Molecular biology labs that prepare PCR runs by hand lose hours and mix up samples.
We need a benchtop robot that pipettes PCR setups under a closing cover.

1. Move 1 to 200 µL, one sample at a time, in steps no coarser than 0.1 µL. Only disposable plastic may touch a sample.
2. Use the 200 µL filter tips that we already buy: conductive plastic, 55 mm long, 5.2 mm mouth, 10 to 25 N to seat. They come in racks of 96 at 9 mm pitch, 127.76 x 85.48 mm. One loading must hold at least 250 tips.
3. Provide six places for 127.76 x 85.48 mm ware. Alongside the tips, one loading must take 96 tubes of 0.2 mL, a 100-place rotor ring on a 119 mm circle, twelve 2 mL tubes and one 5 mL tube.
4. Find the liquid surface in partly filled tubes unaided.
5. Used tips must leave the closed machine for a waste box standing at its left.
6. Keep room dust off open tubes. Allow decontamination between runs with the cover shut. Opening the cover must stop motion and anything harmful to the user.
7. The cover opens and shuts with one hand, at most 40 N, and stays where it is left at either end. Loading or removing ware takes at most 15 N.
8. Everything in the work area is wiped daily with 70% ethanol. Tube holders come out for washing.
9. Closed size at most 620 wide x 720 deep x 500 mm high, including everything that sticks out. With the cover open, at most 1000 mm high. Mass at most 45 kg, for two people to carry.
10. Mains 100 to 240 V through a C14 inlet, at most 200 W. Commands come from the lab's computer by RS-232 on a 9-pin D-sub.
11. We plan 300 a year. This is an upper-middle priced instrument: dependable results matter more than the lowest cost. The maker is a small laboratory-instrument workshop that assembles by hand. Hard production moulds cannot be paid back at this volume.

The designer's answer:

**What the tips and tubes demand**

The ware sets the travels. Six places in two columns of three, with loose tubes to their left, need about 320 mm across and 260 mm front to back. The vertical axis must carry a 55 mm tip over a full rack and still reach a tube's floor. I provide 329.5, 266 and 74.5 mm.

The main loads are 25 N to seat a tip, a similar force to strip it, and 40 N from a hand on the cover. Accuracy follows from the tip's mouth. The pipette's cone is 4.15 mm across at its chamfered end, so it enters a 5.2 mm mouth up to 0.5 mm off centre. The rack has 0.1 mm of play in its holder and the tip 0.1 mm in its rack. If the robot repeats within 0.2 mm, the sum is 0.4 mm.

**An arm that leaves the deck open**

A bridge on two side rails would be stiffer. But each rail would run some 270 mm along the deck's side, where hands load the ware, and the left one would cross the way out for used tips. I choose one cantilever arm on a rail at the back.

The arm is an aluminium beam 25 mm thick and 77 mm high, pocketed to a 6 mm web. At the pocket its second moment is about 620,000 mm⁴. A 25 N push at 322 mm reach bends it 25 x 322³ / (3 x 69,000 x 620,000) = 0.007 mm. More softness will be in the guide and the joints, and a prototype must show how much. The pipette also hangs 82 mm left of the beam's middle, so the push twists the beam as well.

Toothed belts drive X and Y. The X motor gives 0.9 N·m / 15.9 mm = 57 N at the belt. One full step is 0.5 mm, so the drive must microstep. With 12 N of friction the carriage lags 0.5 x 2/π x asin(12/57) = 0.07 mm. Z uses a lead screw of 8 mm lead. At 40% efficiency it pushes 2π x 0.26 / 0.008 x 0.4 = 82 N, ample for seating tips.

**Measuring with air**

A remote syringe with system liquid would keep the head light, but its tubing has to be primed and purged, and liquid would stand behind every sample. A piston on the head moves air only, and the filter tip is all that meets the sample.

The piston is 4 mm in diameter, 12.57 mm² in area. Its 17 mm measuring stroke sweeps 214 µL. One full step of a 200-step motor on a 0.8 mm screw moves 0.05 µL. A 6 mm piston would be shorter, but its full step of 0.11 µL misses the brief, and microsteps are uncertain against the seal's friction.

The piston is ground alumina, running in an O-ring squeezed by 17%. A spring holds its nut against one flank of the screw, so the thread adds no play on reversing while seal and guide drag less than 3.5 N, which is the spring's least force of 4 N less the weight of nut and piston. That drag is to be measured, and a stiffer spring fitted if need be.

The same motor ejects the tip. After 1 mm of blow-out the nut meets a push rod, and a further 5 mm drives a sleeve down over the cone. This saves a second actuator on the head. At 20% efficiency the screw gives 2π x 0.06 / 0.0008 x 0.2 = 94 N, against about 40 N for the tip, both springs and the seal.

**Finding the liquid**

The tips conduct, so the tip can be one plate of a capacitor and the earthed deck the other. The stainless cylinder sits in an acetal block and the piston is ceramic, which keeps the frame out of the measurement. A small board on the head watches for the change when the tip touches liquid.

**Holding ware to one corner**

Ware of standard footprint still varies. In each nest two spring clips press it against the middle rail and the front tabs. Three holders carry 288 tips, and two catches hold each rack down. Loose-tube blocks sit on one 6 mm and one 4 mm pin, so they fit one way only. The rotor block bridges two nests.

Used tips drop into a chute that passes under the hood's edge. It lifts off two pins for washing.

**A hood that stays up**

The hood is 5 mm blue polycarbonate with cast side frames, 6.3 kg in all. Acrylic is stiffer, but it crazes when it is wiped with ethanol. Open at 90°, its weight still lies in front of the hinge, so without support it would fall. Two 150 N gas struts hold it. Their lever about the hinge is 56 mm when open and only 28 mm when shut, so the weight wins at the bottom and the hood stays down. I estimate 10 N at the handle to start opening and 17 N to start closing, before strut friction.

The struts push on the side frames. Bent steel rods cast into the frames carry this thrust to the aluminium bar at the hinges. With an acrylic shell the frames would still bow inward by an estimated 2 mm. Polycarbonate has a modulus of about 2,300 N/mm² against 3,200 for acrylic, so the bow is at most 2 x 3,200 / 2,300 = 2.8 mm. The chute's flange stands 4 mm clear, but the struts push all the time, and creep of shell and frames is not in this sum. It has to be worked out before release, and the flange set further in if creep takes up the 1.2 mm left.

**Clean air and ultraviolet light**

A blower presses room air through an H13 filter into the closed hood to keep it at overpressure. An 8 W UV-C tube under the hood's roof irradiates the deck between runs. A switch at the hood's edge tells the main board to cut the lamp's supply and pause the drives.

**Shapes for a small workshop**

Deck, beams and blocks are milled from aluminium and anodised. Inside corners are rounded for the cutter, and most pieces need two sides and a drilling jig. Covers are laser-cut sheet, folded where needed. Cheeks, bezel, hood frames, chute and air duct are vacuum-cast polyurethane, which needs no hard mould and takes brass inserts in the pour. Hinge arms and strut lugs are laser-cut stainless steel.

Guides, motors, belts, struts, power supply, blower, filter and lamp are bought, and their hole patterns set the plates around them.

**Building from the deck outward**

The deck gets its pins, rails, clips and pillars first. The tower, X beam and X drive follow, then the arm, the head and the pipette. The back panel arrives with its electronics and duct already fitted. Floor, bezel and wall panel close the frame. Then come the hood, its struts, the cheeks and the top cover, and last the ware.

**Check against the brief**

1. Volume and step: met by geometry, 214 µL and 0.05 µL. Accuracy at 1 µL is to be tested.
2. Tips: met, 288. Seating and first-time pick-up are to be tested.
3. Ware: met, with six nests, 96 small wells, the rotor ring, sixteen 2 mL holes in the reagent block and one 5 mL hole. All lie within the travels. The least margins are 1 mm, at the chute, and 1.4 mm, at the front row of the strip adapter. Play in the screw holes can take 0.25 mm each at sill, uprights and Z rail, 0.2 mm each at head plate and slide, and 0.05 mm at the guide pin, 1.2 mm in all. The chute's 12 mm slot forgives that. The front row keeps only 0.2 mm, so tower and pipette must be set with a gauge before their screws are tightened. With 1 mm less travel the front row would have only 0.4 mm to spare and could be missed.
4. Liquid finding: to be tested.
5. Used tips: the way out is there. Reliable sliding is to be tested.
6. Dust: to be tested. Overpressure is not a laminar flow. The UV dose, and any light leaking out at the chute, are to be measured. Stop on opening: missed. The hood switch acts on lamp and drives only through the main board, so both stops are to be tested, and the hood has no lock; this is the weakest point for safety, as the open hood turns the lamp toward the user. Before release, two hood switches must cut the 24 V to lamp and drives through a safety relay, without the main board. The board takes the 24 V for its logic, the drives and the lamp through one plug, so a separate switched feed has to be worked out, with the relay's place and wiring. The model has only one hood switch and no relay. After each opening the controller finds home on the axes before it goes on.
7. Hand forces: 17 N on the hood and 11 N on a tip rack, both estimates within the limits. To be tested with strut friction, as is whether the hood stays put at both ends.
8. Ethanol: to be tested on the hood. Its shell and front pane are polycarbonate, because acrylic crazes. Before release, bent samples must be tried against ethanol and UV-C. Met for the anodised deck and blocks, and the blocks lift out. To be tested on paint and cast polyurethane. The open Y rail is plain bearing steel, which can rust once wiping takes its oil; it must become stainless.
9. Size: met, 547 x 643 x 452 mm closed with handle, chute and sockets, and 871 mm high open. Mass: met, 39 kg.
10. Power: met. The 100 W supply draws about 118 W at 85% efficiency. Both sockets are fitted.
11. Tooling: met, with no hard moulds, though the rack holders' box section may need its own extrusion die. Volume: not shown. A silicone mould lasts some 20 pours, so nine castings for each of 300 machines take about 135 moulds a year. Their cost and the casting hours must be worked out. Price: not costed.

design.py (build123d, millimetres) builds the pieces and their assembly, and ends with product, the parts list, where each made piece names the folder of its shop programs. Its other words: bodies: what moves as one, the first standing still; joins: how the copies of a body hold; joints: a tree, each at 0 in the pose drawn; loose: taken away before the rest moves; stops: copies that meet at the end of a range; loops: pins that close a linkage; couples: gears, screws, belts and cables; followers: pushed along until they touch; springs: their two ends; order: each copy with the way it comes from, and how far; show: about six seconds of the product at work; bends: pressed aside as the other moves; in_place: wound, tied or threaded where it sits; yearly: how many are made in a year; spec: the ratings, loads, sizes and flows of such a product; turn: leaves its place by turning; harnesses: wires and cables with their ends, holds and runs, cut to length. Part 1 of 4:

FILE: design.py
import math
from collections import namedtuple
from functools import cache

from build123d import *


UP, DOWN, LEFT, RIGHT, FRONT, BACK = (0, 0, 1), (0, 0, -1), (-1, 0, 0), (1, 0, 0), (0, -1, 0), (0, 1, 0)
BOTH = (-1, 1)
CUT = Mode.SUBTRACT
STANDING = (Align.CENTER, Align.CENTER, Align.MIN)

# Housing; its origin lies on the bench under the middle of the front
HALF, DEPTH, HEIGHT, CORNER, SKIN = 270, 630, 450, 38, 4
BELLY_Z, FLOOR_Z, LEDGE_Z, DECK_Z = 40, (43, 46), 88, 96
BEZEL_Y, SEAM, TOWER_Y, WALL_Y, BACK_Y = 52, 3, 415, 418, 628
COVER_HALF, FRAME_HALF, FLOOR_HALF, DECK_HALF, DECK_Y, DECK_BEVEL = 228.5, 249, 245.5, 254, 40, 2.5
PANEL, SHEET = 2, 1.5
GRIP_HALF, GRIP_Z, GRIP_R = 76, (63, 168), 14
LAMP_AT = (218, 66)
FEET = [(s * 212, y) for s in BOTH for y in (52, 570)]
PILLAR_X = 236
PILLARS = [(s * PILLAR_X, y) for s in BOTH for y in (83, 245, 407, 605)] + [(x, 56) for x in (-141, 0, 141)]
CHEEK_LUGS, BEZEL_LUGS, LUG_TOP = (120, 520), [(s * 150, 20) for s in BOTH], 60
CHEEK_BOSSES = [(450, 285), (450, 345)]
DECK_PORT = (-205, 602)

# Tower frame
FRAME_Y, OPENING_HALF, SILL_Z, OPENING_Z, HINGE_BAR_Z = (420, 480), 224, 121, 261, 419
UPRIGHT_X = (OPENING_HALF + FRAME_HALF) / 2
X_BEAM_Y, X_BEAM_TOP = (480, 490), 214
VENT_Z, VENT_PITCH, VENT = 326, 94, (89, 8)
CORD_AT = (158, 407)

# Deck: six SBS nests (ANSI/SLAS 1) for ware of 127.76 x 85.48, wells at 9 (ANSI/SLAS 4)
SBS, SBS_R, WELL_PITCH = (127.76, 85.48), 3.2, 9
NEST, NEST_PITCH, RAIL_Y0, RAIL_H, SPINE_HALF, SIDE_RAIL_W, TAB = (128.4, 86.2), 97.5, 107, 10, 5, 13, 6
NEST_YS = [RAIL_Y0 + (k + 0.5) * NEST_PITCH for k in range(3)]
TAB_YS = [RAIL_Y0 + k * NEST_PITCH for k in range(4)]
WARE_X, SIDE_RAIL_X = SPINE_HALF + SBS[0] / 2, SPINE_HALF + NEST[0]
WARE_YS = [y - (NEST[1] - SBS[1]) / 2 for y in NEST_YS]  # two clips press the ware against the middle rail and the front tabs
CLIP_T, CLIP_W, CLIP_KNEE, CLIP_ANGLE, CLIP_PAD, CLIP_R, CLIP_POCKET, CLIP_Z, CLIP_HOLE = 0.6, 6, 12, 14, (31, 37), 2.5, 4.25, 3.5, 4
CLIP_ROOT, CLIP_RISE, FLARE_L, FLARE_ANGLE = -35, CLIP_POCKET + NEST[0] - SBS[0], 3.2, 40
CLIP_FREE = 3.5
POST, POST_PITCH = (17, 6.5), 11
HOLDER_L, HOLDER_H, HOLDER_WALL, HOLDER_WINDOW, RACK_T = 128, 52, 5, (108, 72), 2
RACK_PLAY, RACK_NOTCH = 0.1, 40
CATCH_T, CATCH_W, CATCH_R, CATCH_FOOT, CATCH_LEAN, CATCH_NOSE, CATCH_FLARE = 0.4, 20, 1.6, (13, 25), 6, 1.6, (4, 5.5)
CATCH_FREE = 2.5  # degrees further inward than it sits: 1.3 mm and 2 N on the rack's edge
TIP_L, COLLAR_H, TIP_SEAT = 55, 8, 6.8
WELL_BLOCK_H, ADAPTER_H, TUBE_BLOCK_H, MIX_BLOCK_H, TUBE_DEPTH, TUBE_5_DEPTH, LEAD_IN = 13, 17, 25, 32, 21, 29, 1.2
WELL_MOUTH, WELL_DEPTH, WELL_ANGLE, TUBE_HOLE, TUBE_5_HOLE = 5.6, 10, 17, 11.2, 17.3  # for 0.2, 2 and 5 mL tubes
ROUND_BLOCK_AT, REAGENT_AT, MIX_AT = (-WARE_X, 227), (-178.5, 191), (-181, 311)
REAGENT_PINS, MIX_PINS, ROUND_PINS = [(9.25, -58.5), (9.25, 58.5)], [(-24, 0), (24, 0)], [(0, 0), (0, 49)]
PIN_DS, PIN_L, PIN_RISE, PIN_PLAY = (6, 4), 12, 4, 0.2  # a thick and a thin pin seat each block one way only
RACKS = [(-WARE_X, WARE_YS[2]), (WARE_X, WARE_YS[2]), (WARE_X, WARE_YS[1])]
TIPS_USED = (96, 8, 67)
RACK_Z = DECK_Z + HOLDER_H
CHUTE_X, CHUTE_Y, CHUTE_Z = -277, (312, 409), 159
CHUTE_FLANGE_X = -252.5  # clear of the hood's side, which its strut bows inward
CHUTE_PINS, CHUTE_PIN_L = [(-180, y) for y in (359, 400)], 16  # the chute lifts off them to be washed

# Bought guides and motors
Guide = namedtuple("Guide", "length width rail_h pitch hole head sink height gap block_w block_l along across thread deep")
X_GUIDE = Guide(444, 20, 17.5, 60, 6, 9.5, 8.5, 30, 4.6, 44, 92.2, 50, 32, 5, 6)
Y_GUIDE = Guide(340, 15, 10, 40, 3.5, 6, 4.5, 16, 4, 32, 58.8, 25, 25, 3, 4)
Z_GUIDE = Guide(118, 9, 6.5, 20, 3.5, 6, 3.5, 10, 2, 20, 39.9, 16, 15, 3, 3)
Motor = namedtuple("Motor", "side length pitch thread deep shaft reach pilot")
X_MOTOR, Y_MOTOR = Motor(56.4, 56, 47.14, 5.1, 5, 6.35, 21, 38.1), Motor(42.3, 34, 31, 3, 4.5, 5, 24, 22)  # NEMA 23, NEMA 17
Z_MOTOR, PUMP_MOTOR = Motor(42.3, 34, 31, 3, 4.5, 8, 100, 22), Motor(28, 32, 23, 2.5, 2.5, 5, 43, 22)  # NEMA 17, NEMA 11
SHAFT_FLAT, Z_LEAD, PUMP_LEAD = 0.5, 8, 0.8
X_TRAVEL, Y_TRAVEL, Z_TRAVEL, PISTON_TRAVEL, EJECT_TRAVEL = (-38, 291.5), (-265, 1), (-72, 2.5), 23, 5

# GT2 belt drives
BELT_W, BELT_PITCH, BELT_LAND, BELT_BACK, BELT_TOOTH, X_TEETH, Y_TEETH = 6, 2, 0.25, 0.38, 0.75, 50, 20
X_PULLEYS, X_BELT_Y, X_BELT_Z, X_RAIL_Z = (-202, 188), 468.5, 154, 197
Y_PULLEYS, Y_BELT_X, Y_BELT_Z, Y_RAIL_Z = (76, 520), -5.4, 234, 198
X_PITCH_R, Y_PITCH_R = [teeth * BELT_PITCH / math.tau for teeth in (X_TEETH, Y_TEETH)]
JAW_HALF, JAW_H, JAW_TOP, JAW_SCREW_Z, CAP_SCREW_Y, CAP_T = 11, 9, 0.2, -5, 7.2, 2
JAW_TEETH, X_TAKE_UP, Y_TAKE_UP = 11, 8, 5  # the X idler and the Y motor slide in slots to tension the belts
IDLER_PLATE_AT, IDLER_PITCH = (192, 150), 50
IDLER_PLATE_T, IDLER_BOSS = 5, 14
BUFFER_AT, BUFFER_H = (445, 186), 8

# Arm; its origin lies in the beam's left face
ARM_X, ARM_T, ARM_Y, ARM_Z, WEB, TAIL_Y = -100.5, 25, (64, 440), (177, 254), 6, 570
ARM_COVER_X, ARM_COVER_Z, ARM_NOSE = (-13.5, ARM_T + SHEET), (176, ARM_Z[1] + SHEET), 58
X_PLATE_Y, X_BLOCK_X = (440, 450), -33
ARM_DOWELS = [(4.5, ARM_Y[1], 194), (20.5, ARM_Y[1], 203)]
KNOB_AT, LOOP_Y, NECK_TIE_Y = (6.5, 72), 560, 470
SADDLE_H, SADDLE_PITCH, SADDLE_SLOT, ARM_SADDLE = 13, 20, 6.5, (212, 210)
ARM = Pos(ARM_X, 0, 0)

# Head; its origin lies on the pipette's axis
TIP_X, TIP_Y = -170, 383
PLATE_X, PLATE_HALF, PLATE_Z, BRACKET_T = (47.5, 53.5), 18, (178, 330), 6
HEAD_X, HEAD_Y, HEAD_TOP, HEAD_SCREW_Z = (-30, 116), (-38, 29), 372.5, 287  # the cover passes under the strut lugs
SLIDE_X, SLIDE_HALF, SLIDE_WALL, SHELF_Z, INSULATOR_Z, Z_BLOCK_Z, Z_RAIL_Z = (-25, 37.5), 15, 5.5, (313, 321), (244, 266), 293, 258
Z_SCREW_X, PUMP_X, GUIDE_PIN_X, GUIDE_PIN_L = 25, -11, -19, 70
PUSH_ROD_AT = PUMP_X, 7.5  # close beside the lead screw
CONE_Z, FLANGE_T, GLAND_T, PISTON_D, PISTON_L, CARRIER_H, SPRING_TOP = 218, 6, 2.2, 4, 32, 12, 277.5
PUMP_BORE, PISTON_SOCKET, PRELOAD_SEAT, HEEL_TOP, TAB_L = 4.6, 10, 254, 276, math.hypot(*PUSH_ROD_AT)
FLANGE_Z, CARRIER_Z = INSULATOR_Z[1] + FLANGE_T, SHELF_Z[0] - CARRIER_H
TAB_T, PUSH_ROD_THREAD, SEAL_SEAT = 6, 9, (6.5, 2)  # O-ring 4 x 1.5, squeezed 17 %
NOSE_L, BARREL_L, CYLINDER_L = [z - CONE_Z for z in (*INSULATOR_Z, FLANGE_Z)]
CONE_D, CONE_TAPER, CONE_L, CONE_CHAMFER = 4.75, 0.07, 10, 0.3  # tip cone 200; its chamfer finds a tip 0.5 mm off
TIP_CONE = [(CONE_D / 2 - CONE_CHAMFER, 0), *[((CONE_D + CONE_TAPER * z) / 2, z) for z in (CONE_CHAMFER, CONE_L)]]
CYLINDER = TIP_CONE + [(TIP_CONE[-1][0], NOSE_L), (3.5, NOSE_L), (3.98, NOSE_L + 1), (3.98, BARREL_L), (10, BARREL_L), (10, CYLINDER_L)]
PUSH_ROD_Z = INSULATOR_Z[0] - PUSH_ROD_THREAD, CARRIER_Z - PISTON_TRAVEL + EJECT_TRAVEL
PUSH_ROD_L = PUSH_ROD_Z[1] - PUSH_ROD_Z[0]
BRIDGE_X, BRIDGE_Y, BRIDGE_Z = 96, (-24, -9), 293
LEVEL_BOARD, LEVEL_AT, LEVEL_HOLES, SPACER = (56, 76), (3, 283), [(-23, -34), (17, -34), (4, 34)], 8
LEVEL_TIE, SENSOR_L, BRIDGE_TIE_X = (17, 26), 18, 75
LEVEL_TIE_HOLES = [(LEVEL_TIE[0] + s * 5, LEVEL_TIE[1]) for s in BOTH]
HEAD = Pos(TIP_X, TIP_Y, 0)

# Hood, drawn shut and swung open about its pins
HOOD_Y, HOOD_GAP, GLAZING, HOOD_WALL, HOOD_BAR_Z, LAP = 411, 1.5, 5, 11, 438, 10
WINDOW_Y, WINDOW_Z, WINDOW_R, HEEL_R = (15, 361), 200, (100, 55), 45
PIVOT, OPEN_ANGLE, HINGE_X, HINGE_W, LEAF_T, LEAF_Y = Vector(0, 422, 443), 90, 201, 10, 3, (374, 406)
LEAF_Z = HOOD_BAR_Z - LEAF_T
ANCHOR_D, ANCHOR_YS, ANCHOR_R, ANCHOR_LEGS = 5, (375, 405), 32, (38, 50)  # rods that tie the side frames to the bar
BRACKET_X, UV_Y, UV_Z, UV_HALF, TRAY_HALF = 155.5, 250, 419, 144.2, 215  # lamp
HOOD = Pos(PIVOT) * Rot(X=-OPEN_ANGLE) * Pos(-PIVOT)
HOOD_UP, HOOD_DOWN, HOOD_FRONT = [Vector(way).rotate(Axis.X, -OPEN_ANGLE) for way in (UP, DOWN, FRONT)]
STRUT_X, STRUT_FOOT, STRUT_L, STRUT_SLOPE, STUD_RISE, LUG_T, DISC_T = 247, Vector(0, 408, 380), 365, 43, 7, 6, 5
STRUT_WAY = Vector(0, -1, 0).rotate(Axis.X, -STRUT_SLOPE)
STRUT_HEAD = STRUT_FOOT + STRUT_WAY * STRUT_L
DISC_AT = (HOOD.inverse() * Pos(STRUT_HEAD)).position
LUG_X = STRUT_X - STUD_RISE - LUG_T
DISC_HOLES = [Vector(24, 0).rotate(Axis.Z, a) for a in (90, 210, 330)]

# On the back panel, as x and z
MAIN_BOARD, MAIN_AT, STANDOFF = (170, 110), (-110, 340), 10
MAIN_HOLES = [(x, s * 50) for x in (-80, 0, 80) for s in BOTH]
SUPPLY_AT, INLET_AT, FAN_AT, BALLAST_AT, SERIAL_AT = (110, 170), (190, 335), (90, 375), (-60, 200), (-180, 220)
SUPPLY, EARTH_STUDS = (97, 129, 30), [(208, 262), (185, 240), (200, 170)]  # one stud each for inlet, supply and frame
RING_T, TOOTHED_T = 0.8, {3: 0.4, 4: 0.5}  # ring terminals, and the serrated washers that bite through paint and anodising
SCREWLOCK_PITCH = 25  # D-sub 9, 4-40 UNC
SCREWLOCKS = [(SERIAL_AT[0] + s * SCREWLOCK_PITCH / 2, SERIAL_AT[1]) for s in BOTH]
FAN_T, FAN_INLET, FAN_HOLES = 30, 52, [(s * 29, s * 29) for s in BOTH]
FILTER, FILTER_Y, DUCT, DUCT_Y, CAST_WALL = 120, (536, 566), 110, 518, 3
GASKET, GASKET_GAP, FILTER_PLAY, SLOT_LEAD_IN = 3, 2, 0.4, 1.5  # foam strip, squeezed by a third
GUARD_BOXES = [((106, 226), 576, (222, 305)), ((164, 226), 556, (280, 370))]  # across, front and height

# The nets on the main board's plugs, from pin 1 on, and the cable tie mounts (piece, place, way it faces, way of the bundle)
AXIS_PLUGS = dict(zip("XYZP", ("J2", "J3", "J4", "J5")))
MAIN_PLUGS = {"J1": ["VIN", "GND"], "J6": ["RS_TX", "GND", "RS_RX"], "J7": ["LED", "GND", "REED", "HOOD"], "J8": ["+24V", "FAN_LOW"], "J9": ["+24V", "UV_LOW", "-"]}
MAIN_PLUGS |= {ref: [f"{a}_1B", f"{a}_1A", f"{a}_2A", f"{a}_2B", "+24V", "GND", f"{a}_HOME"] for a, ref in AXIS_PLUGS.items()}
MAIN_PLUGS["J5"][4:] = "+5V", "GND", "P_HOME", "LEVEL"
MOUNT_H, COIL_AT, COIL_LEAN = 3.2, (HOOD * Pos(151, 397, LEAF_Z)).position, 39
TIE_MOUNTS = {name: ("Back panel", (x, BACK_Y, z), FRONT, along) for name, x, z, along in (
    ("trunk", 0, 262, RIGHT), ("foot", 45, 140, DOWN), ("high", -205, 310, DOWN), ("low", -205, 160, DOWN), ("cord", 8, 320, UP),
    ("dc", 45, 292, RIGHT), ("uv", -18, 295, DOWN), ("data", -180, 270, DOWN))}
TIE_MOUNTS |= {"post": ("Left upright", (-UPRIGHT_X, FRAME_Y[1], 250), BACK, DOWN),
               "web": ("Arm beam", (ARM_X + WEB, 298, 218), RIGHT, FRONT), "duct": ("Air duct", (50, DUCT_Y - CAST_WALL, 395), FRONT, RIGHT),
               "rear": ("Floor", (-165, 540, FLOOR_Z[1]), UP, FRONT), "front": ("Floor", (205, 110, FLOOR_Z[1]), UP, FRONT)}
LOOP_CLIP, CORD_CLIP, CLIP_REACH = (4.2, 1), (2, 0.4), 9  # P-clips: radius and band
LOOP_CLIPS = [Pos(x, LOOP_Y - CLIP_REACH, z) for x, z in ((WEB / 2, ARM_Z[1]), (20, DECK_Z))]


def grid(a, b, du, dv):
    """The corners of a hole pattern du x dv about (a, b)."""
    return [(a + s * du / 2, b + t * dv / 2) for s in BOTH for t in BOTH]


def rail_holes(guide, middle):
    count = int((guide.length - 10) // guide.pitch) + 1
    return [middle + (k - (count - 1) / 2) * guide.pitch for k in range(count)]


Y_STOP = TIP_Y + Y_TRAVEL[0] - Y_GUIDE.block_l / 2
Y_RAIL_Y = Y_STOP + Y_GUIDE.length / 2
X_RUN_Z, Y_RUN_Z = X_BELT_Z + X_PITCH_R, Y_BELT_Z + Y_PITCH_R
Y_RUN_X = ARM_X + Y_BELT_X - TIP_X
PLATE_MID, SLIDE_FACE = sum(PLATE_X) / 2, SLIDE_X[1] - SLIDE_WALL
X_SENSOR, Y_SENSOR, Z_SENSOR = (-160, X_BEAM_Y[0] - 4.1, 181), (-3.5, 400, 210.5), (PLATE_X[0] - 1.5, 7.5, 306)  # 0.5 off the carriages
CLIPS = [Pos(s * (SIDE_RAIL_X + CLIP_POCKET), y + s * CLIP_ROOT, DECK_Z + CLIP_Z) * Rot(Z=s * 90) for s in BOTH for y in NEST_YS]
REAR_CLIPS = [Pos(s * WARE_X + sum(CLIP_PAD) / 2, y + SBS[1] / 2 + CLIP_RISE, DECK_Z + CLIP_Z) * Rot(Z=180) for s in BOTH for y in WARE_YS]
POSTS = [place * Pos(CLIP_HOLE, -POST[1] / 2, -CLIP_Z) for place in REAR_CLIPS]
PINNED = [(REAGENT_AT, DECK_Z, REAGENT_PINS), (MIX_AT, DECK_Z, MIX_PINS), (ROUND_BLOCK_AT, DECK_Z + ADAPTER_H, ROUND_PINS)]
KEY_PINS, BLOCK_PINS = [[Pos(*at, z + PIN_RISE - PIN_L) * Pos(*pins[k]) for at, z, pins in PINNED] for k in (0, 1)]
TIPS = [[(x + (k // 8 - 5.5) * WELL_PITCH, y + (3.5 - k % 8) * WELL_PITCH) for k in range(used, 96)] for (x, y), used in zip(RACKS, TIPS_USED)]

# Screws: standard, thread, length, the way the head faces, and where the heads seat
CAP, BUTTON, SUNK = "ISO4762", "ISO7380", "ISO10642"
PITCH = {2.5: 0.45, 3: 0.5, 4: 0.7, 5: 0.8}
CLEARANCE = {2.5: 2.9, 3: 3.4, 4: 4.5, 5: 5.5}
UNC_4, UNC_4_PITCH = 2.84, 0.635
CAP_HEAD = {2.5: 4.5, 3: 5.5, 4: 7, 5: 8.5}
Screws = namedtuple("Screws", "kind d length way seats")
SCREWS = {
    "Deck screw": Screws(SUNK, 3, 16, UP, [(x, y, DECK_Z) for x, y in PILLARS]),
    "Floor screw": Screws(BUTTON, 3, 10, DOWN, [(x, y, FLOOR_Z[0]) for x, y in PILLARS]),
    "Shell screw": Screws(BUTTON, 4, 10, DOWN, [(x, y, FLOOR_Z[0]) for x, y in BEZEL_LUGS + [(s * PILLAR_X, y) for s in BOTH for y in CHEEK_LUGS]]),
    "Sill screw": Screws(CAP, 5, 25, UP, [(x, y, SILL_Z - 7.5) for x, y in ((-150, 468), (0, 434), (150, 468))]),
    "Upright screw": Screws(CAP, 5, 25, DOWN, [(x, y, DECK_Z + 10) for x, y in grid(0, 446, 2 * UPRIGHT_X, 32)]),
    "Beam screw": Screws(CAP, 5, 20, BACK, [(x, X_BEAM_Y[1], z) for x, z in grid(0, 170, 2 * UPRIGHT_X, 64) + [(x, 108.5) for x in (-120, 0, 120)]]),
    "Hinge bar screw": Screws(CAP, 5, 25, RIGHT, [(FRAME_HALF - 5, y, 427) for y in (429, 446)]),
    "Lug screw": Screws(CAP, 5, 16, LEFT, [(OPENING_HALF, y, STRUT_FOOT.Z) for y in (436, 462)]),
    "Cheek screw": Screws(CAP, 5, 25, LEFT, [(OPENING_HALF + 10, y, z) for y, z in CHEEK_BOSSES]),
    "Wall screw": Screws(BUTTON, 3, 8, FRONT, [(x, WALL_Y - TOOTHED_T[3], z) for x, z in grid(0, 362.5, 2 * UPRIGHT_X + 2, 91)]),
    "Top screw": Screws(BUTTON, 3, 8, UP, [(x, y, HEIGHT + TOOTHED_T[3]) for x, y in grid(0, 507, 330, 150)]),
    "Back screw": Screws(BUTTON, 3, 10, BACK, [(x, DEPTH, LEDGE_Z + 4) for x in (-200, 0, 200)]),
    "Rail screw": Screws(SUNK, 3, 16, UP, [(s * (SIDE_RAIL_X + SIDE_RAIL_W / 2), y, DECK_Z + RAIL_H) for s in (-1, 0, 1) for y in TAB_YS]),
    "Post screw": Screws(CAP, 3, 14, DOWN, [(post.position.X + s * POST_PITCH / 2, post.position.Y, LEDGE_Z) for post in POSTS for s in BOTH]),
    "Deck clip screw": Screws(BUTTON, 3, 8, UP, [LOOP_CLIPS[1].position + (0, 0, 2 * LOOP_CLIP[1])]),
    "Deck earth screw": Screws(CAP, 4, 8, UP, [(200, 560, DECK_Z + TOOTHED_T[4] + RING_T)]),
    "Frame earth screw": Screws(CAP, 4, 20, BACK, [(UPRIGHT_X, X_BEAM_Y[1] + TOOTHED_T[4] + RING_T, 185)]),
    "X rail screw": Screws(CAP, 5, 16, FRONT, [(x, X_BEAM_Y[0] - X_GUIDE.rail_h + X_GUIDE.sink, X_RAIL_Z) for x in rail_holes(X_GUIDE, 0)]),
    "X motor screw": Screws(CAP, 4, 12, BACK, [(x, X_BEAM_Y[1] + X_MOTOR.deep, z) for x, z in grid(X_PULLEYS[0], X_BELT_Z, X_MOTOR.pitch, X_MOTOR.pitch)]),
    "Idler plate screw": Screws(CAP, 4, 12, BACK, [(x, X_BEAM_Y[1] + IDLER_PLATE_T, z) for x, z in grid(*IDLER_PLATE_AT, IDLER_PITCH, IDLER_PITCH)]),
    "Supply screw": Screws(BUTTON, 3, 6, BACK, [(x, DEPTH, z) for x, z in grid(*SUPPLY_AT, 77, 105)]),
    "Ballast screw": Screws(BUTTON, 3, 6, BACK, [(BALLAST_AT[0] + s * 40, DEPTH, BALLAST_AT[1]) for s in BOTH]),
    "Fan screw": Screws(CAP, 4, 40, BACK, [(FAN_AT[0] + x, DEPTH, FAN_AT[1] + z) for x, z in FAN_HOLES]),
    "Duct screw": Screws(BUTTON, 4, 8, BACK, [(x, DEPTH, z) for x, z in grid(*FAN_AT, DUCT + 16, 88)]),
    "Guard screw": Screws(BUTTON, 4, 8, BACK, [(x, DEPTH, z) for x, z in ((112, 299), (220, 228), (220, 364))]),
    "Board screw": Screws(BUTTON, 3, 6, FRONT, [(MAIN_AT[0] + x, DEPTH - STANDOFF - 1.6, MAIN_AT[1] + z) for x, z in MAIN_HOLES]),
    # on the arm
    "X block screw": Screws(CAP, 5, 10, FRONT, [(x, X_PLATE_Y[1] - 5, z) for x, z in grid(X_BLOCK_X, X_RAIL_Z, X_GUIDE.along, X_GUIDE.across)]),
    "Arm screw": Screws(CAP, 5, 16, BACK, [(ARM_T / 2, X_PLATE_Y[1] - 5.5, z) for z in (185, 212)]),
    "X jaw screw": Screws(CAP, 3, 16, FRONT, [(X_BLOCK_X + s * 7.5, X_PLATE_Y[0], X_RUN_Z + JAW_SCREW_Z) for s in BOTH]),
    "X clamp screw": Screws(BUTTON, 3, 8, UP, [(X_BLOCK_X + s * 3.2, X_BELT_Y - CAP_SCREW_Y, X_RUN_Z + JAW_TOP + CAP_T) for s in BOTH]),
    "Y rail screw": Screws(CAP, 3, 12, LEFT, [(Y_GUIDE.sink - Y_GUIDE.rail_h, y, Y_RAIL_Z) for y in rail_holes(Y_GUIDE, Y_RAIL_Y)]),
    "Y motor screw": Screws(CAP, 3, 10, LEFT, [(0, y, z) for y, z in grid(Y_PULLEYS[1], Y_BELT_Z, Y_MOTOR.pitch, Y_MOTOR.pitch)]),
    "Y stop screw": Screws(CAP, 5, 10, LEFT, [(0, TIP_Y + Y_TRAVEL[1] + (Y_GUIDE.block_l + CAP_HEAD[5]) / 2, 185)]),
    "End cap screw": Screws(CAP, 3, 12, LEFT, [(-6, 76, Y_RAIL_Z + s * 10) for s in BOTH]),
    "Arm cover screw": Screws(BUTTON, 4, 8, RIGHT, [(ARM_COVER_X[1], y, 197) for y in (88, 148, 390)]),
    "Arm saddle screw": Screws(CAP, 3, 20, RIGHT, [(ARM_COVER_X[1] + SADDLE_H, ARM_SADDLE[0], ARM_SADDLE[1] + s * SADDLE_PITCH / 2) for s in BOTH]),
    "Cable clip screw": Screws(BUTTON, 3, 8, UP, [LOOP_CLIPS[0].position + (0, 0, 2 * LOOP_CLIP[1])]),
    # on the head
    "Y block screw": Screws(CAP, 3, 6, LEFT, [(PLATE_X[0] + 3.2, y, z) for y, z in grid(0, Y_RAIL_Z, Y_GUIDE.along, Y_GUIDE.across)]),
    "Y jaw screw": Screws(CAP, 3, 8, LEFT, [(PLATE_X[0] + 3.2, s * 7.5, Y_RUN_Z + JAW_SCREW_Z) for s in BOTH]),
    "Y clamp screw": Screws(BUTTON, 3, 8, UP, [(Y_RUN_X - CAP_SCREW_Y, s * 3.2, Y_RUN_Z + JAW_TOP + CAP_T) for s in BOTH]),
    "Z rail screw": Screws(CAP, 3, 8, LEFT, [(PLATE_X[0] - Z_GUIDE.rail_h + Z_GUIDE.sink, 0, z) for z in rail_holes(Z_GUIDE, Z_RAIL_Z)]),
    "Z stop screw": Screws(CAP, 3, 5, LEFT, [(PLATE_X[0], 8, Z_BLOCK_Z + Z_TRAVEL[0] - (Z_GUIDE.block_l + CAP_HEAD[3]) / 2)]),
    "Z block screw": Screws(CAP, 3, 8, LEFT, [(SLIDE_FACE, y, z) for y, z in grid(0, Z_BLOCK_Z, Z_GUIDE.across, Z_GUIDE.along)]),
    "Bracket screw": Screws(CAP, 3, 12, UP, [(PLATE_MID, s * 12, PLATE_Z[1] + BRACKET_T) for s in BOTH]),
    "Z motor screw": Screws(CAP, 3, 10, DOWN, [(x, y, PLATE_Z[1]) for x, y in grid(Z_SCREW_X, 0, Z_MOTOR.pitch, Z_MOTOR.pitch)]),
    "Z nut screw": Screws(CAP, 3, 10, UP, [(Z_SCREW_X, s * 8, SHELF_Z[1] + 3.5) for s in BOTH]),
    "Pump motor screw": Screws(CAP, 2.5, 10, DOWN, [(x, y, SHELF_Z[0]) for x, y in grid(PUMP_X, 0, PUMP_MOTOR.pitch, PUMP_MOTOR.pitch)]),
    "Insulator screw": Screws(CAP, 3, 16, RIGHT, [(SLIDE_X[1], s * 10, (INSULATOR_Z[0] + HEEL_TOP) / 2) for s in BOTH]),
    "Gland screw": Screws(CAP, 3, 16, UP, [(0, s * 7, FLANGE_Z + GLAND_T + RING_T) for s in BOTH]),
    "Level board screw": Screws(CAP, 3, 16, FRONT, [(LEVEL_AT[0] + x, -SLIDE_HALF - SPACER - 1.6, LEVEL_AT[1] + z) for x, z in LEVEL_HOLES]),
    "Bridge screw": Screws(CAP, 3, 12, LEFT, [(PLATE_X[0], -14, BRIDGE_Z + s * 8) for s in BOTH]),
    "Head saddle screw": Screws(CAP, 3, 20, RIGHT, [(BRIDGE_X + SADDLE_H, sum(BRIDGE_Y) / 2, BRIDGE_Z + s * SADDLE_PITCH / 2) for s in BOTH]),
    "Head front screw": Screws(BUTTON, 3, 8, FRONT, [(PLATE_MID, HEAD_Y[0], HEAD_SCREW_Z)]),
    "Head side screw": Screws(BUTTON, 3, 8, LEFT, [(HEAD_X[0], 22, PLATE_Z[1] + BRACKET_T / 2)]),
    # on the hood
    "Hinge screw": Screws(CAP, 4, 10, DOWN, [(x, y, LEAF_Z - 0.8) for s in BOTH for x, y in grid(s * HINGE_X, sum(LEAF_Y) / 2, 22, 19)]),
    "Lamp bracket screw": Screws(CAP, 4, 10, DOWN, [(x, y, LEAF_Z - 0.8) for s in BOTH for x, y in grid(s * BRACKET_X, sum(LEAF_Y) / 2, 36, 19)]),
    "Tray screw": Screws(BUTTON, 3, 6, DOWN, [(x, y, LEAF_Z - SHEET) for x, y in grid(0, UV_Y, 346, 24)]),
    "Lampholder screw": Screws(BUTTON, 3, 10, UP, [(s * (UV_HALF + 5), UV_Y, HOOD_BAR_Z) for s in BOTH]),
    "Disc screw": Screws(BUTTON, 4, 12, LEFT, [(STRUT_X + STUD_RISE, DISC_AT.Y + p.X, DISC_AT.Z + p.Y) for p in DISC_HOLES]),
}
MIRRORED = ("Hinge bar screw", "Lug screw", "Cheek screw", "Disc screw")  # listed for the right side, fitted on both
# Brass inserts cast into the resin pieces: their depth under the screw's head, and their length
INSERTS = {"Shell screw": (FLOOR_Z[1] - FLOOR_Z[0], 8), "Cheek screw": (15, 12), "Disc screw": (DISC_T, 8), "Duct screw": (PANEL, 8), "Guard screw": (PANEL, 8)}


def facing(at, way, x=None):
    """A place whose z axis points along way."""
    return Location(Plane(at, x_dir=x, z_dir=way))


def seats(name):
    row = SCREWS[name]
    return [facing((s * x, y, z), (s * row.way[0], *row.way[1:])) for s in (BOTH if name in MIRRORED else [1]) for x, y, z in row.seats]


# Places of parts that several pieces refer to
HOOD_SWITCH = Pos(HALF - 9, 39, LEDGE_Z - SKIN)
HOOD_MAGNET = Pos(HALF - HOOD_WALL / 2, HOOD_SWITCH.position.Y - 9, LEDGE_Z + HOOD_GAP)  # over the reed's front blade
ANCHORS = [facing((s * (HALF - CORNER), y, HEIGHT - CORNER), UP, (s, 0, 0)) for s in BOTH for y in ANCHOR_YS]
ANCHOR_SCREW = facing((HINGE_X + CORNER - HALF, 0, ANCHOR_R - ANCHOR_D / 2 - 3), DOWN)
CORD_CLIP_AT = facing((HOOD * seats("Lamp bracket screw")[5] * Pos(Z=-2 * CORD_CLIP[1])).position, FRONT, Vector(RIGHT).rotate(Axis.Y, COIL_LEAN))
NUT_MAGNET = facing((PUMP_X, -21, CARRIER_H / 2), BACK)
CLIP_SCREW = facing((CLIP_HOLE, CLIP_T, 0), BACK)
CATCHES = [Rot(Z=angle) * Pos(X=SBS[0] / 2) for angle in (180, 0)]
CATCH_SCREWS = [facing((CATCH_T, s * 5, CATCH_FOOT[0] + 4), RIGHT) for s in BOTH]
X_MOTOR_AT = facing((X_PULLEYS[0], X_BEAM_Y[1], X_BELT_Z), FRONT, RIGHT)
Y_MOTOR_AT = ARM * facing((WEB, Y_PULLEYS[1], Y_BELT_Z), LEFT, UP)
Z_MOTOR_AT = HEAD * facing((Z_SCREW_X, 0, PLATE_Z[1] + BRACKET_T), DOWN, RIGHT)
SET_SCREW = facing((5 - SHAFT_FLAT, 0, -8), RIGHT)


def elevation(y):
    """The sketch plane (x, z) at y; it extrudes toward the front."""
    return Plane.XZ.offset(-y)


def around(half, middle=0):
    return middle - half, middle + half


def block(x, y, z, mode=Mode.ADD):
    with Locations((min(x), min(y), min(z))):
        Box(*[max(span) - min(span) for span in (x, y, z)], align=Align.MIN, mode=mode)


def patch(u, v, radius=0, mode=Mode.ADD):
    size = abs(u[1] - u[0]), abs(v[1] - v[0])
    with Locations((sum(u) / 2, sum(v) / 2)):
        RectangleRounded(*size, radius, mode=mode) if radius else Rectangle(*size, mode=mode)


def rod(d, z0, z1, mode=Mode.ADD):
    with Locations((0, 0, z0)):
        Cylinder(d / 2, z1 - z0, align=STANDING, mode=mode)


def outline(*corners, mode=Mode.ADD):
    """A polygon in the open sketch; a third number rounds that corner."""
    with BuildSketch(mode=Mode.PRIVATE) as shape:
        Polygon(*[c[:2] for c in corners], align=None)
        for u, v, radius in [c for c in corners if len(c) == 3]:
            fillet(shape.vertices().sort_by_distance((u, v, 0))[0], radius)
    add(shape.sketch, mode=mode)


def turned(*profile):
    """Revolves an outline of (radius, z) about the z axis."""
    with BuildSketch(Plane.XZ, mode=Mode.PRIVATE) as section:
        outline(*profile)
    revolve(section.sketch.faces(), Axis.Z)


def thread_hole(d, depth):
    rod(d, -depth, 0, CUT)
    rod(d - PITCH[d], -depth - 2 * PITCH[d], 0, CUT)


def tapped(*names, through=False):
    for name in names:
        row = SCREWS[name]
        with Locations(*seats(name)):
            thread_hole(row.d, row.length + (8 if through else 2 * PITCH[row.d]))


def clearance(*names, counterbore=False):
    for name in names:
        row = SCREWS[name]
        with Locations(*seats(name)):
            rod(CLEARANCE[row.d], -row.length, 0, CUT)
            if counterbore:
                rod(CAP_HEAD[row.d] + 1, 0, 12, CUT)
            if row.kind == SUNK:
                CounterSinkHole(CLEARANCE[row.d] / 2, 1.15 * row.d, row.d, 90)


def inserts(name):
    (depth, length), d = INSERTS[name], SCREWS[name].d
    return [seat * Pos(Z=-depth) * make_round((d + 1, -length, 0), bore=d) for seat in seats(name)]


def insert_pockets(*names):
    for name in names:
        depth, length = INSERTS[name]
        with Locations(*seats(name)):
            rod(SCREWS[name].d + 1, -depth - length, -depth, CUT)


def pin_holes(pins, z0, z1, play=0):
    for at, d in zip(pins, PIN_DS):
        with Locations(at):
            rod(d + play, z0, z1, CUT)


def pcr_wells():
    """Cones for 0.2 mL tubes, open below."""
    tip = WELL_MOUTH / 2 - WELL_DEPTH * math.tan(math.radians(WELL_ANGLE / 2))
    with BuildPart(mode=Mode.PRIVATE) as well:
        turned((0, 0), (WELL_MOUTH / 2, 0), (tip, -WELL_DEPTH), (tip, -TUBE_BLOCK_H), (0, -TUBE_BLOCK_H))
    add(well.part, mode=CUT)


# ---------------------------------------------------------------- frame
def make_floor():
    with BuildPart() as floor:
        block(around(FLOOR_HALF), (SKIN + 1, DEPTH - SKIN - 1), FLOOR_Z)
        clearance("Floor screw", "Shell screw")
        with Locations(*FEET):
            rod(CLEARANCE[5], *FLOOR_Z, CUT)
    return floor.part


def make_pillar():
    length = LEDGE_Z - FLOOR_Z[1]
    with BuildPart() as pillar:
        rod(14, 0, length)
        with Locations(facing((0, 0, 0), DOWN), Pos(Z=length)):
            thread_hole(3, 9)
    return pillar.part


def make_deck():
    with BuildPart() as deck:
        with BuildSketch(Plane.XY.offset(LEDGE_Z)):
            outline((0, DECK_Y), (DECK_HALF, DECK_Y), (DECK_HALF, HOOD_Y - 1), (FRAME_HALF - 1, HOOD_Y - 1, 4.5), (FRAME_HALF - 1, DEPTH - 8),
                    (OPENING_HALF, DEPTH - 8, 4.5), (OPENING_HALF, BACK_Y), (0, BACK_Y))
            mirror(about=Plane.YZ)
        extrude(amount=DECK_Z - LEDGE_Z)
        chamfer(deck.edges().group_by(Axis.Y)[0].group_by(Axis.Z)[-1], DECK_BEVEL)
        clearance("Deck screw", "Post screw")
        tapped("Sill screw", "Rail screw", "Deck clip screw", "Deck earth screw", through=True)
        tapped("Back screw")
        for at, _, pins in PINNED[:2]:
            with Locations(at):
                pin_holes(pins, LEDGE_Z, DECK_Z)
        with Locations(*CHUTE_PINS):
            rod(PIN_DS[0], LEDGE_Z, DECK_Z, CUT)
        with Locations(DECK_PORT):
            rod(16, LEDGE_Z, DECK_Z, CUT)
    return deck.part


def make_sill():
    with BuildPart() as sill:
        block(around(FRAME_HALF), FRAME_Y, (DECK_Z, SILL_Z))
        clearance("Sill screw", "Upright screw", counterbore=True)
        tapped("Beam screw")
    return sill.part


def make_sill_strip():
    with BuildPart() as strip:
        block(around(FRAME_HALF), (WALL_Y, FRAME_Y[0]), (DECK_Z, SILL_Z))
    return strip.part


def upright(side):
    with BuildPart() as post:
        block((OPENING_HALF, FRAME_HALF), FRAME_Y, (SILL_Z, 436))
        block((OPENING_HALF, COVER_HALF), FRAME_Y, (HINGE_BAR_Z, HEIGHT), CUT)
        block((LUG_X, FRAME_HALF), FRAME_Y, around(9.5, STRUT_FOOT.Z), CUT)
        with Locations(facing((OPENING_HALF, *BUFFER_AT), LEFT)):
            thread_hole(3, 7)
        if side < 0:
            mirror(about=Plane.YZ, mode=Mode.REPLACE)
        clearance("Hinge bar screw", "Cheek screw", counterbore=True)
        clearance("Lug screw")
        tapped("Upright screw", "Beam screw", "Wall screw", "Frame earth screw")
    return post.part


def make_left_upright():
    return upright(-1)


def make_right_upright():
    return upright(1)


def make_x_beam():
    with BuildPart() as beam:
        with BuildSketch(elevation(X_BEAM_Y[1])):
            patch(around(FRAME_HALF), (DECK_Z + 0.5, X_BEAM_TOP))
            with Locations((X_PULLEYS[0], X_BELT_Z)):
                Circle(X_MOTOR.pilot / 2 + 0.1, mode=CUT)
            with Locations((X_PULLEYS[1], X_BELT_Z)):
                SlotCenterToCenter(X_TAKE_UP, IDLER_BOSS + 0.2, mode=CUT)
            with Locations(X_SENSOR[::2]):
                Circle(2.5, mode=CUT)
        extrude(amount=X_BEAM_Y[1] - X_BEAM_Y[0])
        clearance("Beam screw", "Frame earth screw")
        tapped("X rail screw", "X motor screw", "Idler plate screw", through=True)
    return beam.part


def make_idler_plate():
    """Carries the X idler through the beam; it is drawn outward until the belt is taut, and screwed tight."""
    with BuildPart() as plate:
        with BuildSketch(elevation(X_BEAM_Y[1] + IDLER_PLATE_T)), Locations(IDLER_PLATE_AT):
            RectangleRounded(IDLER_PITCH + X_TAKE_UP + 12, IDLER_PITCH + 12, 3)
            with GridLocations(IDLER_PITCH, IDLER_PITCH, 2, 2):
                SlotCenterToCenter(X_TAKE_UP, CLEARANCE[4], mode=CUT)
        extrude(amount=IDLER_PLATE_T)
        with Locations(facing((X_PULLEYS[1], X_BEAM_Y[1], X_BELT_Z), FRONT)):
            rod(IDLER_BOSS, 0, X_BEAM_Y[1] - X_BEAM_Y[0])
            Hole(2)
    return plate.part


def make_hinge_bar():
    top = HEIGHT - PANEL
    with BuildPart() as bar:
        block(around(COVER_HALF), (TOWER_Y, 457), (HINGE_BAR_Z, top))
        block(around(COVER_HALF), (TOWER_Y - 7, TOWER_Y), (HINGE_BAR_Z + 3, 430))
        with BuildSketch():
            patch((HINGE_X - HINGE_W / 2 - 0.4, HINGE_X + 10), (390, 446), 5.5)
            mirror(about=Plane.YZ)
        extrude(amount=HEIGHT, mode=CUT)
        with Locations(*[facing(PIVOT + (s * COVER_HALF, 0, 0), (s, 0, 0)) for s in BOTH]):
            rod(4, -41, 0, CUT)
        tapped("Hinge bar screw", "Top screw")
    return bar.part


def make_strut_lug():
    with BuildPart() as lug:
        with BuildSketch(Plane.YZ):
            patch((6, 64), around(9), 1)
            patch((-8, 12), around(5.5), 2)
            with Locations((0, 0), *[(y - STRUT_FOOT.Y, 0) for _, y, _ in SCREWS["Lug screw"].seats]):
                Circle(2.5, mode=CUT)
        extrude(amount=LUG_T / 2, both=True)
    return lug.part


def make_strut_surround():
    with BuildPart() as surround:
        with BuildSketch():
            patch((-19, 17), around(17), 8)
            patch(around(LUG_T / 2 + 0.4, -STUD_RISE - LUG_T / 2), around(9.4), mode=CUT)
        extrude(amount=WALL_Y - TOWER_Y)
    return surround.part


# ---------------------------------------------------------------- housing
def envelope(inset=0):
    """The housing's outline from the front."""
    patch(around(HALF - inset), (BELLY_Z + inset, HEIGHT - inset), CORNER - inset)


def cheek_body(inset, heel):
    y0, y1, ledge, tower = BEZEL_Y + SEAM + inset, DEPTH - inset, LEDGE_Z - inset, TOWER_Y + inset
    with BuildPart() as body:
        with BuildSketch(elevation(DEPTH)):
            envelope(inset)
        extrude(amount=DEPTH)
        with BuildSketch(Plane.YZ.offset(COVER_HALF + 0.5)):
            outline((y0, 0), (y1, 0), (y1, HEIGHT + 1), (tower, HEIGHT + 1), (tower, ledge, heel + inset) if heel else (tower, ledge), (y0, ledge))
        extrude(amount=2 * CORNER, mode=Mode.INTERSECT)
    return body.part


def cheek(side, heel):
    rim = FRAME_HALF + 1
    with BuildPart() as shell:
        add(cheek_body(0, heel))
        add(cheek_body(SKIN, heel), mode=CUT)
        block((rim, rim + 6), (HOOD_Y, TOWER_Y + SKIN), (DECK_Z + 0.5, STRUT_FOOT.Z - 18))  # lip inside the hood
        with BuildSketch(elevation(DEPTH - SKIN)):
            patch(around(rim), (FLOOR_Z[0], 430), 20)
            patch(around(rim), (FLOOR_Z[1] + 3, LEDGE_Z))
            patch(around(FLOOR_HALF + 0.5), (0, LEDGE_Z))
        extrude(amount=DEPTH, mode=CUT)
        block((0, DECK_HALF + 0.5), (0, HOOD_Y - 0.5), (LEDGE_Z, HEIGHT), CUT)
        with BuildSketch(elevation(TOWER_Y + SKIN)):
            patch((0, STRUT_X + 17.5), around(17.5, STRUT_FOOT.Z), 8.5)
        extrude(amount=SKIN, mode=CUT)
        for y in CHEEK_LUGS:
            with BuildSketch(elevation(y)):
                outline((PILLAR_X - 7, FLOOR_Z[1]), (rim - 1, FLOOR_Z[1]), (rim + 13, LUG_TOP), (PILLAR_X - 7, LUG_TOP))
            extrude(amount=7, both=True)
        with Locations(*[facing((0, y, z), RIGHT) for y, z in CHEEK_BOSSES]):
            rod(14, FRAME_HALF, HALF - 1)
        if side < 0:
            mirror(about=Plane.YZ, mode=Mode.REPLACE)
        insert_pockets("Shell screw", "Cheek screw")
    return shell.part


def make_left_cheek():
    return cheek(-1, 0)


def make_right_cheek():
    return cheek(1, HEEL_R)


def scoop(grow, depth):
    """The finger recess that bezel and handle share."""
    with BuildPart() as recess:
        with BuildSketch(elevation(depth + grow)):
            patch(around(GRIP_HALF + grow), (GRIP_Z[0] - grow, GRIP_Z[1] + grow), GRIP_R + grow)
        extrude(amount=depth + grow)
        fillet(recess.faces().sort_by(Axis.Y)[-1].edges(), 8 + grow)
    return recess.part


def make_bezel():
    with BuildPart() as bezel:
        with BuildSketch(elevation(BEZEL_Y)):
            envelope()
        extrude(amount=BEZEL_Y)
        split(bisect_by=Plane.XY.offset(LEDGE_Z), keep=Keep.BOTTOM)
        fillet(bezel.faces().sort_by(Axis.Y)[0].edges(), 1.5)
        with BuildSketch(elevation(BEZEL_Y)):
            envelope(SKIN)
            patch(around(FLOOR_HALF + 0.5), (0, LEDGE_Z))
            patch(around(HALF), (LEDGE_Z - SKIN, HEIGHT), mode=CUT)
        extrude(amount=BEZEL_Y - SKIN, mode=CUT)
        block(around(FLOOR_HALF), (DECK_Y + 6, BEZEL_Y), (0, LEDGE_Z), CUT)
        add(scoop(SKIN, 35).split(Plane.XY.offset(LEDGE_Z - 2), Keep.BOTTOM))
        add(scoop(0, 35), mode=CUT)
        for x, y in BEZEL_LUGS:
            block(around(7, x), (SKIN, y + 7), (FLOOR_Z[1], LUG_TOP))
        insert_pockets("Shell screw")
        with Locations(facing((LAMP_AT[0], 0, LAMP_AT[1]), BACK)):
            rod(5.1, 0, SKIN, CUT)
    return bezel.part


def make_wall_panel():
    with BuildPart() as panel:
        with BuildSketch(elevation(FRAME_Y[0])):
            outline((0, OPENING_Z), (FRAME_HALF, OPENING_Z), (FRAME_HALF, 429, 19), (COVER_HALF + 0.5, 429), (COVER_HALF + 0.5, HINGE_BAR_Z - 0.5), (0, HINGE_BAR_Z - 0.5))
            patch((HINGE_X - 7, HINGE_X + 10), (410, HEIGHT), mode=CUT)
            patch((LUG_X - 1, LUG_X + LUG_T + 1), around(10, STRUT_FOOT.Z), mode=CUT)
            mirror(about=Plane.YZ)
            with Locations((0, VENT_Z)), GridLocations(VENT_PITCH, 0, 3, 1):
                SlotOverall(*VENT, mode=CUT)
            with Locations(CORD_AT):
                Circle(5, mode=CUT)
        extrude(amount=PANEL)
        clearance("Wall screw")
    return panel.part


def make_top_cover():
    with BuildPart() as cover:
        block(around(COVER_HALF), (TOWER_Y, DEPTH), (HEIGHT - PANEL, HEIGHT))
        clearance("Top screw")
    return cover.part


def make_back_panel():
    top, flange = HEIGHT - PANEL, 570
    with BuildPart() as panel:
        with BuildSketch(Plane.YZ):
            outline((BACK_Y, FLOOR_Z[0]), (DEPTH, FLOOR_Z[0]), (DEPTH, top, 2 * PANEL), (flange, top), (flange, top - PANEL), (BACK_Y, top - PANEL, PANEL))
        extrude(amount=COVER_HALF, both=True)
        with BuildSketch(elevation(DEPTH)):
            with Locations(INLET_AT):
                RectangleRounded(27.5, 47.5, 2)  # IEC 60320 C14 inlet with switch and fuse
            with Locations(SERIAL_AT):
                RectangleRounded(19.8, 11.4, 2)  # D-sub 9, mounted from outside
                SlotCenterToCenter(SCREWLOCK_PITCH, 3.1)
            for z in range(-21, 22, 7):
                with Locations((FAN_AT[0], FAN_AT[1] + z)):
                    SlotOverall(int(math.sqrt(FAN_INLET ** 2 - 4 * z ** 2)) - 1, 4)
            with Locations(*EARTH_STUDS):
                Circle(2)
            with Locations(MAIN_AT), Locations(*MAIN_HOLES):
                Circle(2.1)
        extrude(amount=PANEL, mode=CUT)
        with Locations(*seats("Top screw")):
            rod(4.2, -3 * PANEL, 0, CUT)
        clearance("Back screw", "Supply screw", "Ballast screw", "Fan screw", "Duct screw", "Guard screw")
    return panel.part

def plenum(wall):
    """The room behind the wall's three vents, across and in height."""
    return (-1.5 * VENT_PITCH - wall, FAN_AT[0] + DUCT / 2 + wall), (FAN_AT[1] - DUCT / 2 - wall, VENT_Z + 14 + wall)


def make_air_duct():
    """Leads room air from the blower through the filter to the vents; the filter lifts out under the top cover."""
    x, z = FAN_AT
    mouth, slot, seat = FRAME_Y[0] + GASKET_GAP, FILTER / 2 + FILTER_PLAY, FILTER_Y[0] - GASKET_GAP
    with BuildPart() as duct:
        block(around(slot + CAST_WALL, x), (seat - CAST_WALL, FILTER_Y[1] + CAST_WALL), around(FILTER / 2 + CAST_WALL, z))
        block(around(DUCT / 2 + 14, x), (BACK_Y - 11, BACK_Y), around(50, z))
        for wall, mode in ((CAST_WALL, Mode.ADD), (0, CUT)):
            across, (wide, low) = around(DUCT / 2 + wall, x), plenum(wall)
            block(across, (DUCT_Y - wall, BACK_Y), around(DUCT / 2 + wall, z), mode)
            block(across, (mouth, BACK_Y), low, mode)
            block(wide, (mouth, mouth + 40 + wall), low, mode)
        block(around(slot, x), (seat, FILTER_Y[1]), (z - FILTER / 2, HEIGHT), CUT)
        ledges = [duct.edges().sort_by_distance((x, seat, top))[0] for top in (z - DUCT / 2, z + FILTER / 2 + CAST_WALL)]
        chamfer(ledges, SLOT_LEAD_IN)  # leads the filter's gasket onto its seat
        block((0, x), (BACK_Y - 4.5, BACK_Y), around(2.25, z), CUT)  # for the blower's lead
        insert_pockets("Duct screw")
    return duct.part


def make_mains_guard():
    """Shuts in the inlet's tabs, the supply's mains terminals and the wires between them."""
    with BuildPart() as guard:
        for inset, mode in ((0, Mode.ADD), (CAST_WALL, CUT)):
            for (x0, x1), y, (z0, z1) in GUARD_BOXES:
                block((x0 + inset, x1 - inset), (y + inset, BACK_Y), (z0 + inset, z1 - inset), mode)
        for x, _, z in SCREWS["Guard screw"].seats:
            block(around(6, x), (BACK_Y, GUARD_BOXES[z > GUARD_BOXES[0][2][1]][1]), around(6, z))
        block(around(SUPPLY[0] / 2 + 0.5, SUPPLY_AT[0]), (BACK_Y - SUPPLY[2] - 0.5, BACK_Y), around(SUPPLY[1] / 2 + 0.5, SUPPLY_AT[1]), CUT)
        insert_pockets("Guard screw")
    return guard.part


# ---------------------------------------------------------------- hood
def window(lap):
    """The blue part of the hood's side."""
    y0, y1, z = WINDOW_Y[0] + lap, WINDOW_Y[1] + lap, WINDOW_Z - lap
    outline((GLAZING, 0), (y0, 0), (y0, z, WINDOW_R[0] - lap), (y1, z, WINDOW_R[1] + lap), (y1, HEIGHT + 1), (GLAZING, HEIGHT + 1))


def arch(wall):
    patch(around(HALF), (0, HEIGHT), CORNER)
    patch(around(HALF - wall), (0, HEIGHT - wall), CORNER - wall, CUT)
    patch(around(HALF), (0, LEDGE_Z + HOOD_GAP), mode=CUT)


@cache
def make_hood_shell():
    with BuildPart() as shell:
        with BuildSketch(elevation(HOOD_Y)):
            arch(GLAZING)
        extrude(amount=HOOD_Y)
        with BuildSketch(Plane.YZ):
            window(LAP)
        extrude(amount=HALF + 1, both=True, mode=Mode.INTERSECT)
    return shell.part


def make_hood_pane():
    with BuildPart() as pane:
        with BuildSketch(elevation(GLAZING)):
            outline((-HALF, LEDGE_Z + HOOD_GAP), (HALF, LEDGE_Z + HOOD_GAP), (HALF, HEIGHT, CORNER), (-HALF, HEIGHT, CORNER))
            patch(around(GRIP_HALF + 3.3), (0, GRIP_Z[1] + 3.3), GRIP_R + 3.3, CUT)
        extrude(amount=GLAZING)
    return pane.part


def make_handle():
    with BuildPart() as handle:
        add(scoop(3, 28))
        with BuildSketch(elevation(GLAZING + 3)):
            patch(around(GRIP_HALF + 16), (0, GRIP_Z[1] + 16), GRIP_R + 16)
        extrude(amount=3)
        add(scoop(0, 28), mode=CUT)
        with BuildSketch(Plane.YZ):
            outline((-6, 119, 4), (29, 119), (29, 129), (-6, 129, 4))
        extrude(amount=GRIP_HALF + 1, both=True)
        split(bisect_by=Plane.XY.offset(LEDGE_Z + HOOD_GAP))
    return handle.part


@cache
def make_frame_anchor():
    """Cast into a side frame and locked in the hood bar; the origin is the centre of the bend."""
    with BuildPart() as anchor:
        with BuildLine(Plane.XZ):
            FilletPolyline((-ANCHOR_LEGS[0], ANCHOR_R), (ANCHOR_R, ANCHOR_R), (ANCHOR_R, -ANCHOR_LEGS[1]), radius=ANCHOR_R)
        with BuildSketch(Plane.YZ.offset(-ANCHOR_LEGS[0])), Locations((0, ANCHOR_R)):
            Circle(ANCHOR_D / 2)
        sweep()
    return anchor.part


def hood_frame(side):
    inside = HALF - HOOD_WALL
    with BuildPart() as frame:
        with BuildSketch(elevation(HOOD_Y)):
            arch(HOOD_WALL)
            patch((-HALF, COVER_HALF), (0, HEIGHT), mode=CUT)
        extrude(amount=HOOD_Y - WINDOW_Y[0])
        with BuildSketch(Plane.YZ):
            window(0)
            if side < 0:
                patch((CHUTE_Y[0] - 3, HOOD_Y), (0, CHUTE_Z + 2))
        extrude(amount=HALF, mode=CUT)
        if side > 0:
            fillet(frame.edges().filter_by(Axis.X).sort_by_distance((HALF, HOOD_Y, LEDGE_Z))[0], HEEL_R)
        add(make_hood_shell(), mode=CUT)
        block((inside - 2.5, inside), (HOOD_Y - 38, HOOD_Y - 2), (CHUTE_Z + 4, HEIGHT - CORNER))  # stiffening pad
        with Locations(*ANCHORS[2:]):
            add(make_frame_anchor(), mode=CUT)
        if side < 0:
            mirror(about=Plane.YZ, mode=Mode.REPLACE)
        else:
            with Locations(HOOD_MAGNET):
                rod(6.1, 0, 4, CUT)
        insert_pockets("Disc screw")
    return frame.part


def make_left_hood_frame():
    return hood_frame(-1)


def make_right_hood_frame():
    return hood_frame(1)


def make_hood_bar():
    with BuildPart() as bar:
        block(around(COVER_HALF), (WINDOW_Y[1], HOOD_Y), (HOOD_BAR_Z, HEIGHT))
        block(around(COVER_HALF), (0, WINDOW_Y[1] + LAP), (HEIGHT - GLAZING, HEIGHT), CUT)
        block(around(5), (0, HOOD_Y), (0, HOOD_BAR_Z + 3), CUT)
        tapped("Hinge screw", "Lamp bracket screw")
        with Locations(*ANCHORS):
            with Locations(facing((0, 0, ANCHOR_R), LEFT)):
                rod(ANCHOR_D + 0.1, 0, ANCHOR_LEGS[0] + 1, CUT)
            with Locations(ANCHOR_SCREW):
                rod(3, -4, 1, CUT)
    return bar.part


def make_hinge_arm():
    leaf = LEAF_Z - PIVOT.Z
    end = LEAF_Y[0] + 2 - PIVOT.Y
    with BuildPart() as arm:
        with BuildSketch(Plane.YZ):
            outline((end, leaf), (end, leaf - 8), (4.5, leaf - 8, 9), (4.5, 0), (-4.5, 0), (-4.5, leaf, 2))
            Circle(4.5)
            Circle(2.03, mode=CUT)
        extrude(amount=HINGE_W / 2, both=True)
    return arm.part


def make_hinge_plate():
    with BuildPart() as plate:
        with BuildSketch(Plane.XY.offset(LEAF_Z)):
            patch(around(17, HINGE_X), LEAF_Y, 1.5)
        extrude(amount=LEAF_T)
        clearance("Hinge screw")
    return plate.part.translate((-HINGE_X, 0, 0), transform=True)


def make_lamp_bracket():
    with BuildPart() as bracket:
        with BuildSketch(Plane.XY.offset(LEAF_Z)):
            patch(around(26, BRACKET_X), (UV_Y - 25, LEAF_Y[1]), 5)
        extrude(amount=LEAF_T)
        clearance("Lamp bracket screw", "Lampholder screw")
        tapped("Tray screw")
    return bracket.part.translate((-BRACKET_X, 0, -LEAF_Z - LEAF_T / 2), transform=True)


def make_lamp_tray():
    with BuildPart() as tray:
        with BuildSketch(Plane.YZ):
            patch(around(28, UV_Y), (0, LEAF_Z), 2 * SHEET)
            patch(around(28 - SHEET, UV_Y), (0, LEAF_Z - SHEET), SHEET, CUT)
            patch((0, DEPTH), (0, LEAF_Z - 27), mode=CUT)
        extrude(amount=TRAY_HALF, both=True)
        with Locations((TRAY_HALF - 10, UV_Y)), GridLocations(0, 9, 1, 2):
            rod(4.5, 0, LEAF_Z, CUT)  # for the cord's tie
        clearance("Tray screw", "Lampholder screw")
    return tray.part
